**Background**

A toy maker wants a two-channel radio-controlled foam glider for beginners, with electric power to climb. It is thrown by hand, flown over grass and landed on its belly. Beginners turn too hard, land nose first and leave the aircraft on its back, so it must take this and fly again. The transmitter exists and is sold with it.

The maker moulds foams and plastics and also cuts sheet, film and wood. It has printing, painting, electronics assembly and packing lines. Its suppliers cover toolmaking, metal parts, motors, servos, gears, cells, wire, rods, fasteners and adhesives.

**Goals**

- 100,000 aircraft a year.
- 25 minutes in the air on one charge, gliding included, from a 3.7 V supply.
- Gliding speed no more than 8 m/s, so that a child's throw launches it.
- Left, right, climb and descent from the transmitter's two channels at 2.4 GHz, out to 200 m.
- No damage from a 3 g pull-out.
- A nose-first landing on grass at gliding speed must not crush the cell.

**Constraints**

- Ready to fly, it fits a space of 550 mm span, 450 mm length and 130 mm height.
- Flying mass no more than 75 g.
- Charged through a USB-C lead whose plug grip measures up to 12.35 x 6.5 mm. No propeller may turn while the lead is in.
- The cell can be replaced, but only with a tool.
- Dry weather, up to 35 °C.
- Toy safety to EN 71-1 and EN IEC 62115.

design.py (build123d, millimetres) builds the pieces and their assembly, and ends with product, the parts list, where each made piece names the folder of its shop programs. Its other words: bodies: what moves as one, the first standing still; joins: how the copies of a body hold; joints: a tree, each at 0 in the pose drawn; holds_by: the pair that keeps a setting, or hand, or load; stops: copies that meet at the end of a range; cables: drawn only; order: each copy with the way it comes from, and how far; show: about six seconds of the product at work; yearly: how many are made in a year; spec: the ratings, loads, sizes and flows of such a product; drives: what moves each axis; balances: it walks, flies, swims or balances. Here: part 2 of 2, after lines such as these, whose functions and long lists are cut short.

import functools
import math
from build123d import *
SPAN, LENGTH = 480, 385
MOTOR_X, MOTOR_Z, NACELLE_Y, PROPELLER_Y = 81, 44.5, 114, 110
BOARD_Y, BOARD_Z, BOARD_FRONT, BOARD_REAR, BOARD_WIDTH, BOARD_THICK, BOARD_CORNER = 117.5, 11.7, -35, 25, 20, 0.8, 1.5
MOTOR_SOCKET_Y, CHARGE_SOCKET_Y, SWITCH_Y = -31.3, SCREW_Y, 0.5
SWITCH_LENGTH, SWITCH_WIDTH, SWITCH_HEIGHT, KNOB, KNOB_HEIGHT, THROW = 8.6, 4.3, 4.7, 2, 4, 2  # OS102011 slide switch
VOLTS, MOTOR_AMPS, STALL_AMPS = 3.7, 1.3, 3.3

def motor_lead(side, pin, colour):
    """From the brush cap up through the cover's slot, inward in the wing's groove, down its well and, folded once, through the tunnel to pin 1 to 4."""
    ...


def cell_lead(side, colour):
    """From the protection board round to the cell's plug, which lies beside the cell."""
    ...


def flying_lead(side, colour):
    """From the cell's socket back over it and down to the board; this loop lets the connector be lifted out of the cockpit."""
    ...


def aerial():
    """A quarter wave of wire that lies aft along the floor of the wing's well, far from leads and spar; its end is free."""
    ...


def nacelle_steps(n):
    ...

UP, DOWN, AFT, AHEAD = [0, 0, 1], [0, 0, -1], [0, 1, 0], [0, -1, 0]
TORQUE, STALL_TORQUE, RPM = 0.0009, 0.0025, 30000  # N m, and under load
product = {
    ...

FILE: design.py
    "joints": [  # positive turning gives thrust
        {"name": "left propeller", "type": "hinge", "on": "airframe", "moves": "left rotor", "at": [MOTOR_X, PROPELLER_Y, MOTOR_Z], "axis": [0, -1, 0]},
        {"name": "right propeller", "type": "hinge", "on": "airframe", "moves": "right rotor", "at": [-MOTOR_X, PROPELLER_Y, MOTOR_Z], "axis": [0, 1, 0]},
        {"name": "power switch", "type": "slide", "on": "airframe", "moves": "knob", "at": [-THROW / 2, BOARD_Y + SWITCH_Y, BOARD_Z - SWITCH_HEIGHT],
         "axis": [1, 0, 0], "range": [0, THROW], "holds_by": ["Switch knob-1", "Power switch-1"]},
    ],
    "stops": [{"joint": "power switch", "at": at, "between": ["Switch knob-1", "Power switch-1"]} for at in (0, THROW)],
    "drives": [{"joint": f"{side} propeller", "by": [f"Motor stator-{n}", f"Motor rotor-{n}"], "rated": TORQUE, "peak": STALL_TORQUE,
                "speed": RPM * 6, "brake": False} for n, side in ((1, "left"), (2, "right"))],
    # Rails
    #   VCELL  3.7 V, 2.7 A at full throttle, 6.6 A with both motors stalled: cell (9 A), BT2.0 connector (9 A), 22 AWG leads, J1.
    #   VBAT   the same: VCELL through Q3, which the power switch turns on; off, it cuts both motors and the receiver.
    #   VUSB   5 V, 0.3 A: from the USB-C socket J3 in the belly to charger U4, which gives the cell 0.26 A.
    #          Through D4 it holds Q3 off, so that no motor runs, and nothing but R21 draws on the cell, while a charging lead is in.
    #          A lead without power does the same: the power switch turns Q3 on through Q4 (N-channel), whose gate R21 (100 kohm, 0.04 mA)
    #          holds at VCELL. The gate is wired to one ground contact of J3, kept apart from the others; any plug joins them, and Q4 opens.
    #   +3V0   3.0 V, 30 mA: regulator U3, from VBAT or VUSB through D5 or D6, for controller U1, radio U2 and the lamp.
    #          On the lead, with the switch either way, the controller reads U4's status: the lamp blinks while it charges, and is steady when full.
    # Left motor, CCW seen from its shaft, 1.3 A, 3.3 A stalled: white to VBAT, black to driver Q1 (5 A), J2 pins 2 and 4 (4 A), 26 AWG; shunt R19.
    # Right motor, CW seen from its shaft, otherwise the same: red to VBAT, blue to driver Q2, J2 pins 1 and 3; shunt R20.
    # The controller reads each shunt, and stops a motor that draws over 2 A, while its driver is on, for 0.1 s.
    # Aerial: on the radio's matching network. Cell voltage: a divider on the board, behind D5. It has no brake, encoder, fan or stop button.
    "cables": [motor_lead(1, 2, "white"), motor_lead(1, 4, "black"), motor_lead(-1, 1, "red"), motor_lead(-1, 3, "blue"),
               cell_lead(1, "red"), cell_lead(-1, "black"), aerial(), flying_lead(1, "red"), flying_lead(-1, "black")],
    "order": [
        {"group": "left nacelle", "steps": nacelle_steps(1)},
        {"group": "right nacelle", "steps": nacelle_steps(2)},
        {"group": "wing", "steps": [
            {"put": ["Wing-1"]},
            {"put": ["Wing spar-1"], "from": DOWN, "travel": 20},
            {"put": ["@left nacelle"], "from": DOWN, "travel": 20},
            {"put": ["@right nacelle"], "from": DOWN, "travel": 20},
            {"put": ["Groove tape-1", "Groove tape-2"], "from": DOWN, "travel": 15}]},
        {"group": "board", "steps": [
            {"put": ["Receiver board-1"]},
            {"put": ["Power switch-1", "Switch knob-1"], "from": DOWN, "travel": 10},
            {"put": ["Charge socket-1"], "from": DOWN, "travel": 15},
            {"put": ["Motor socket-1"], "from": UP, "travel": 10}]},
        {"group": "receiver", "steps": [
            {"put": ["Board carrier-1"]},
            {"put": ["@board"], "from": UP, "travel": 45},
            {"put": ["Board screw-1", "Board screw-2"], "from": UP, "travel": 20}]},
        {"group": "cell connector", "steps": [
            {"put": ["Cell socket-1"]},
            {"put": ["Cell plug-1"], "from": AFT, "travel": 10}]},
        {"put": ["Fuselage-1"]},
        {"put": ["@wing"], "from": UP, "travel": 30},
        {"put": ["Tailplane-1"], "from": UP, "travel": 25},
        {"put": ["Fin-1"], "from": UP, "travel": 25},
        {"put": ["@receiver"], "from": DOWN, "travel": 55},
        {"put": ["Motor plug-1"], "from": UP, "travel": 45},
        {"put": ["Cell-1"], "from": UP, "travel": 40},
        {"put": ["@cell connector"], "from": UP, "travel": 25},
        {"put": ["Left propeller-1", "Right propeller-1"], "from": AHEAD, "travel": 15},
        {"put": ["Canopy-1"], "from": UP, "travel": 35},
        {"put": ["Board screw-3"], "from": DOWN, "travel": 55},
    ],
    "show": [
        {"move": {"power switch": THROW}, "seconds": 0.5},
        {"light": True, "seconds": 0.3},
        {"move": {"left propeller": 2160, "right propeller": 2160}, "seconds": 2, "steady": True},
        {"move": {"left propeller": 2880, "right propeller": 4320}, "seconds": 1.6, "steady": True},
        {"move": {"left propeller": 5040, "right propeller": 5040}, "seconds": 1.6, "steady": True},
    ],
    # In EPP of 60 g/l it weighs 61 g, balances 134 behind the nose, 28 ahead of its neutral point, and glides at about 7 m/s.
    "spec": {"size": [SPAN, LENGTH, None], "grams": 55, "volts": VOLTS, "watts": 2.6, "run_hours": 0.42, "rpm": RPM, "use": "toy, outdoor"},
}
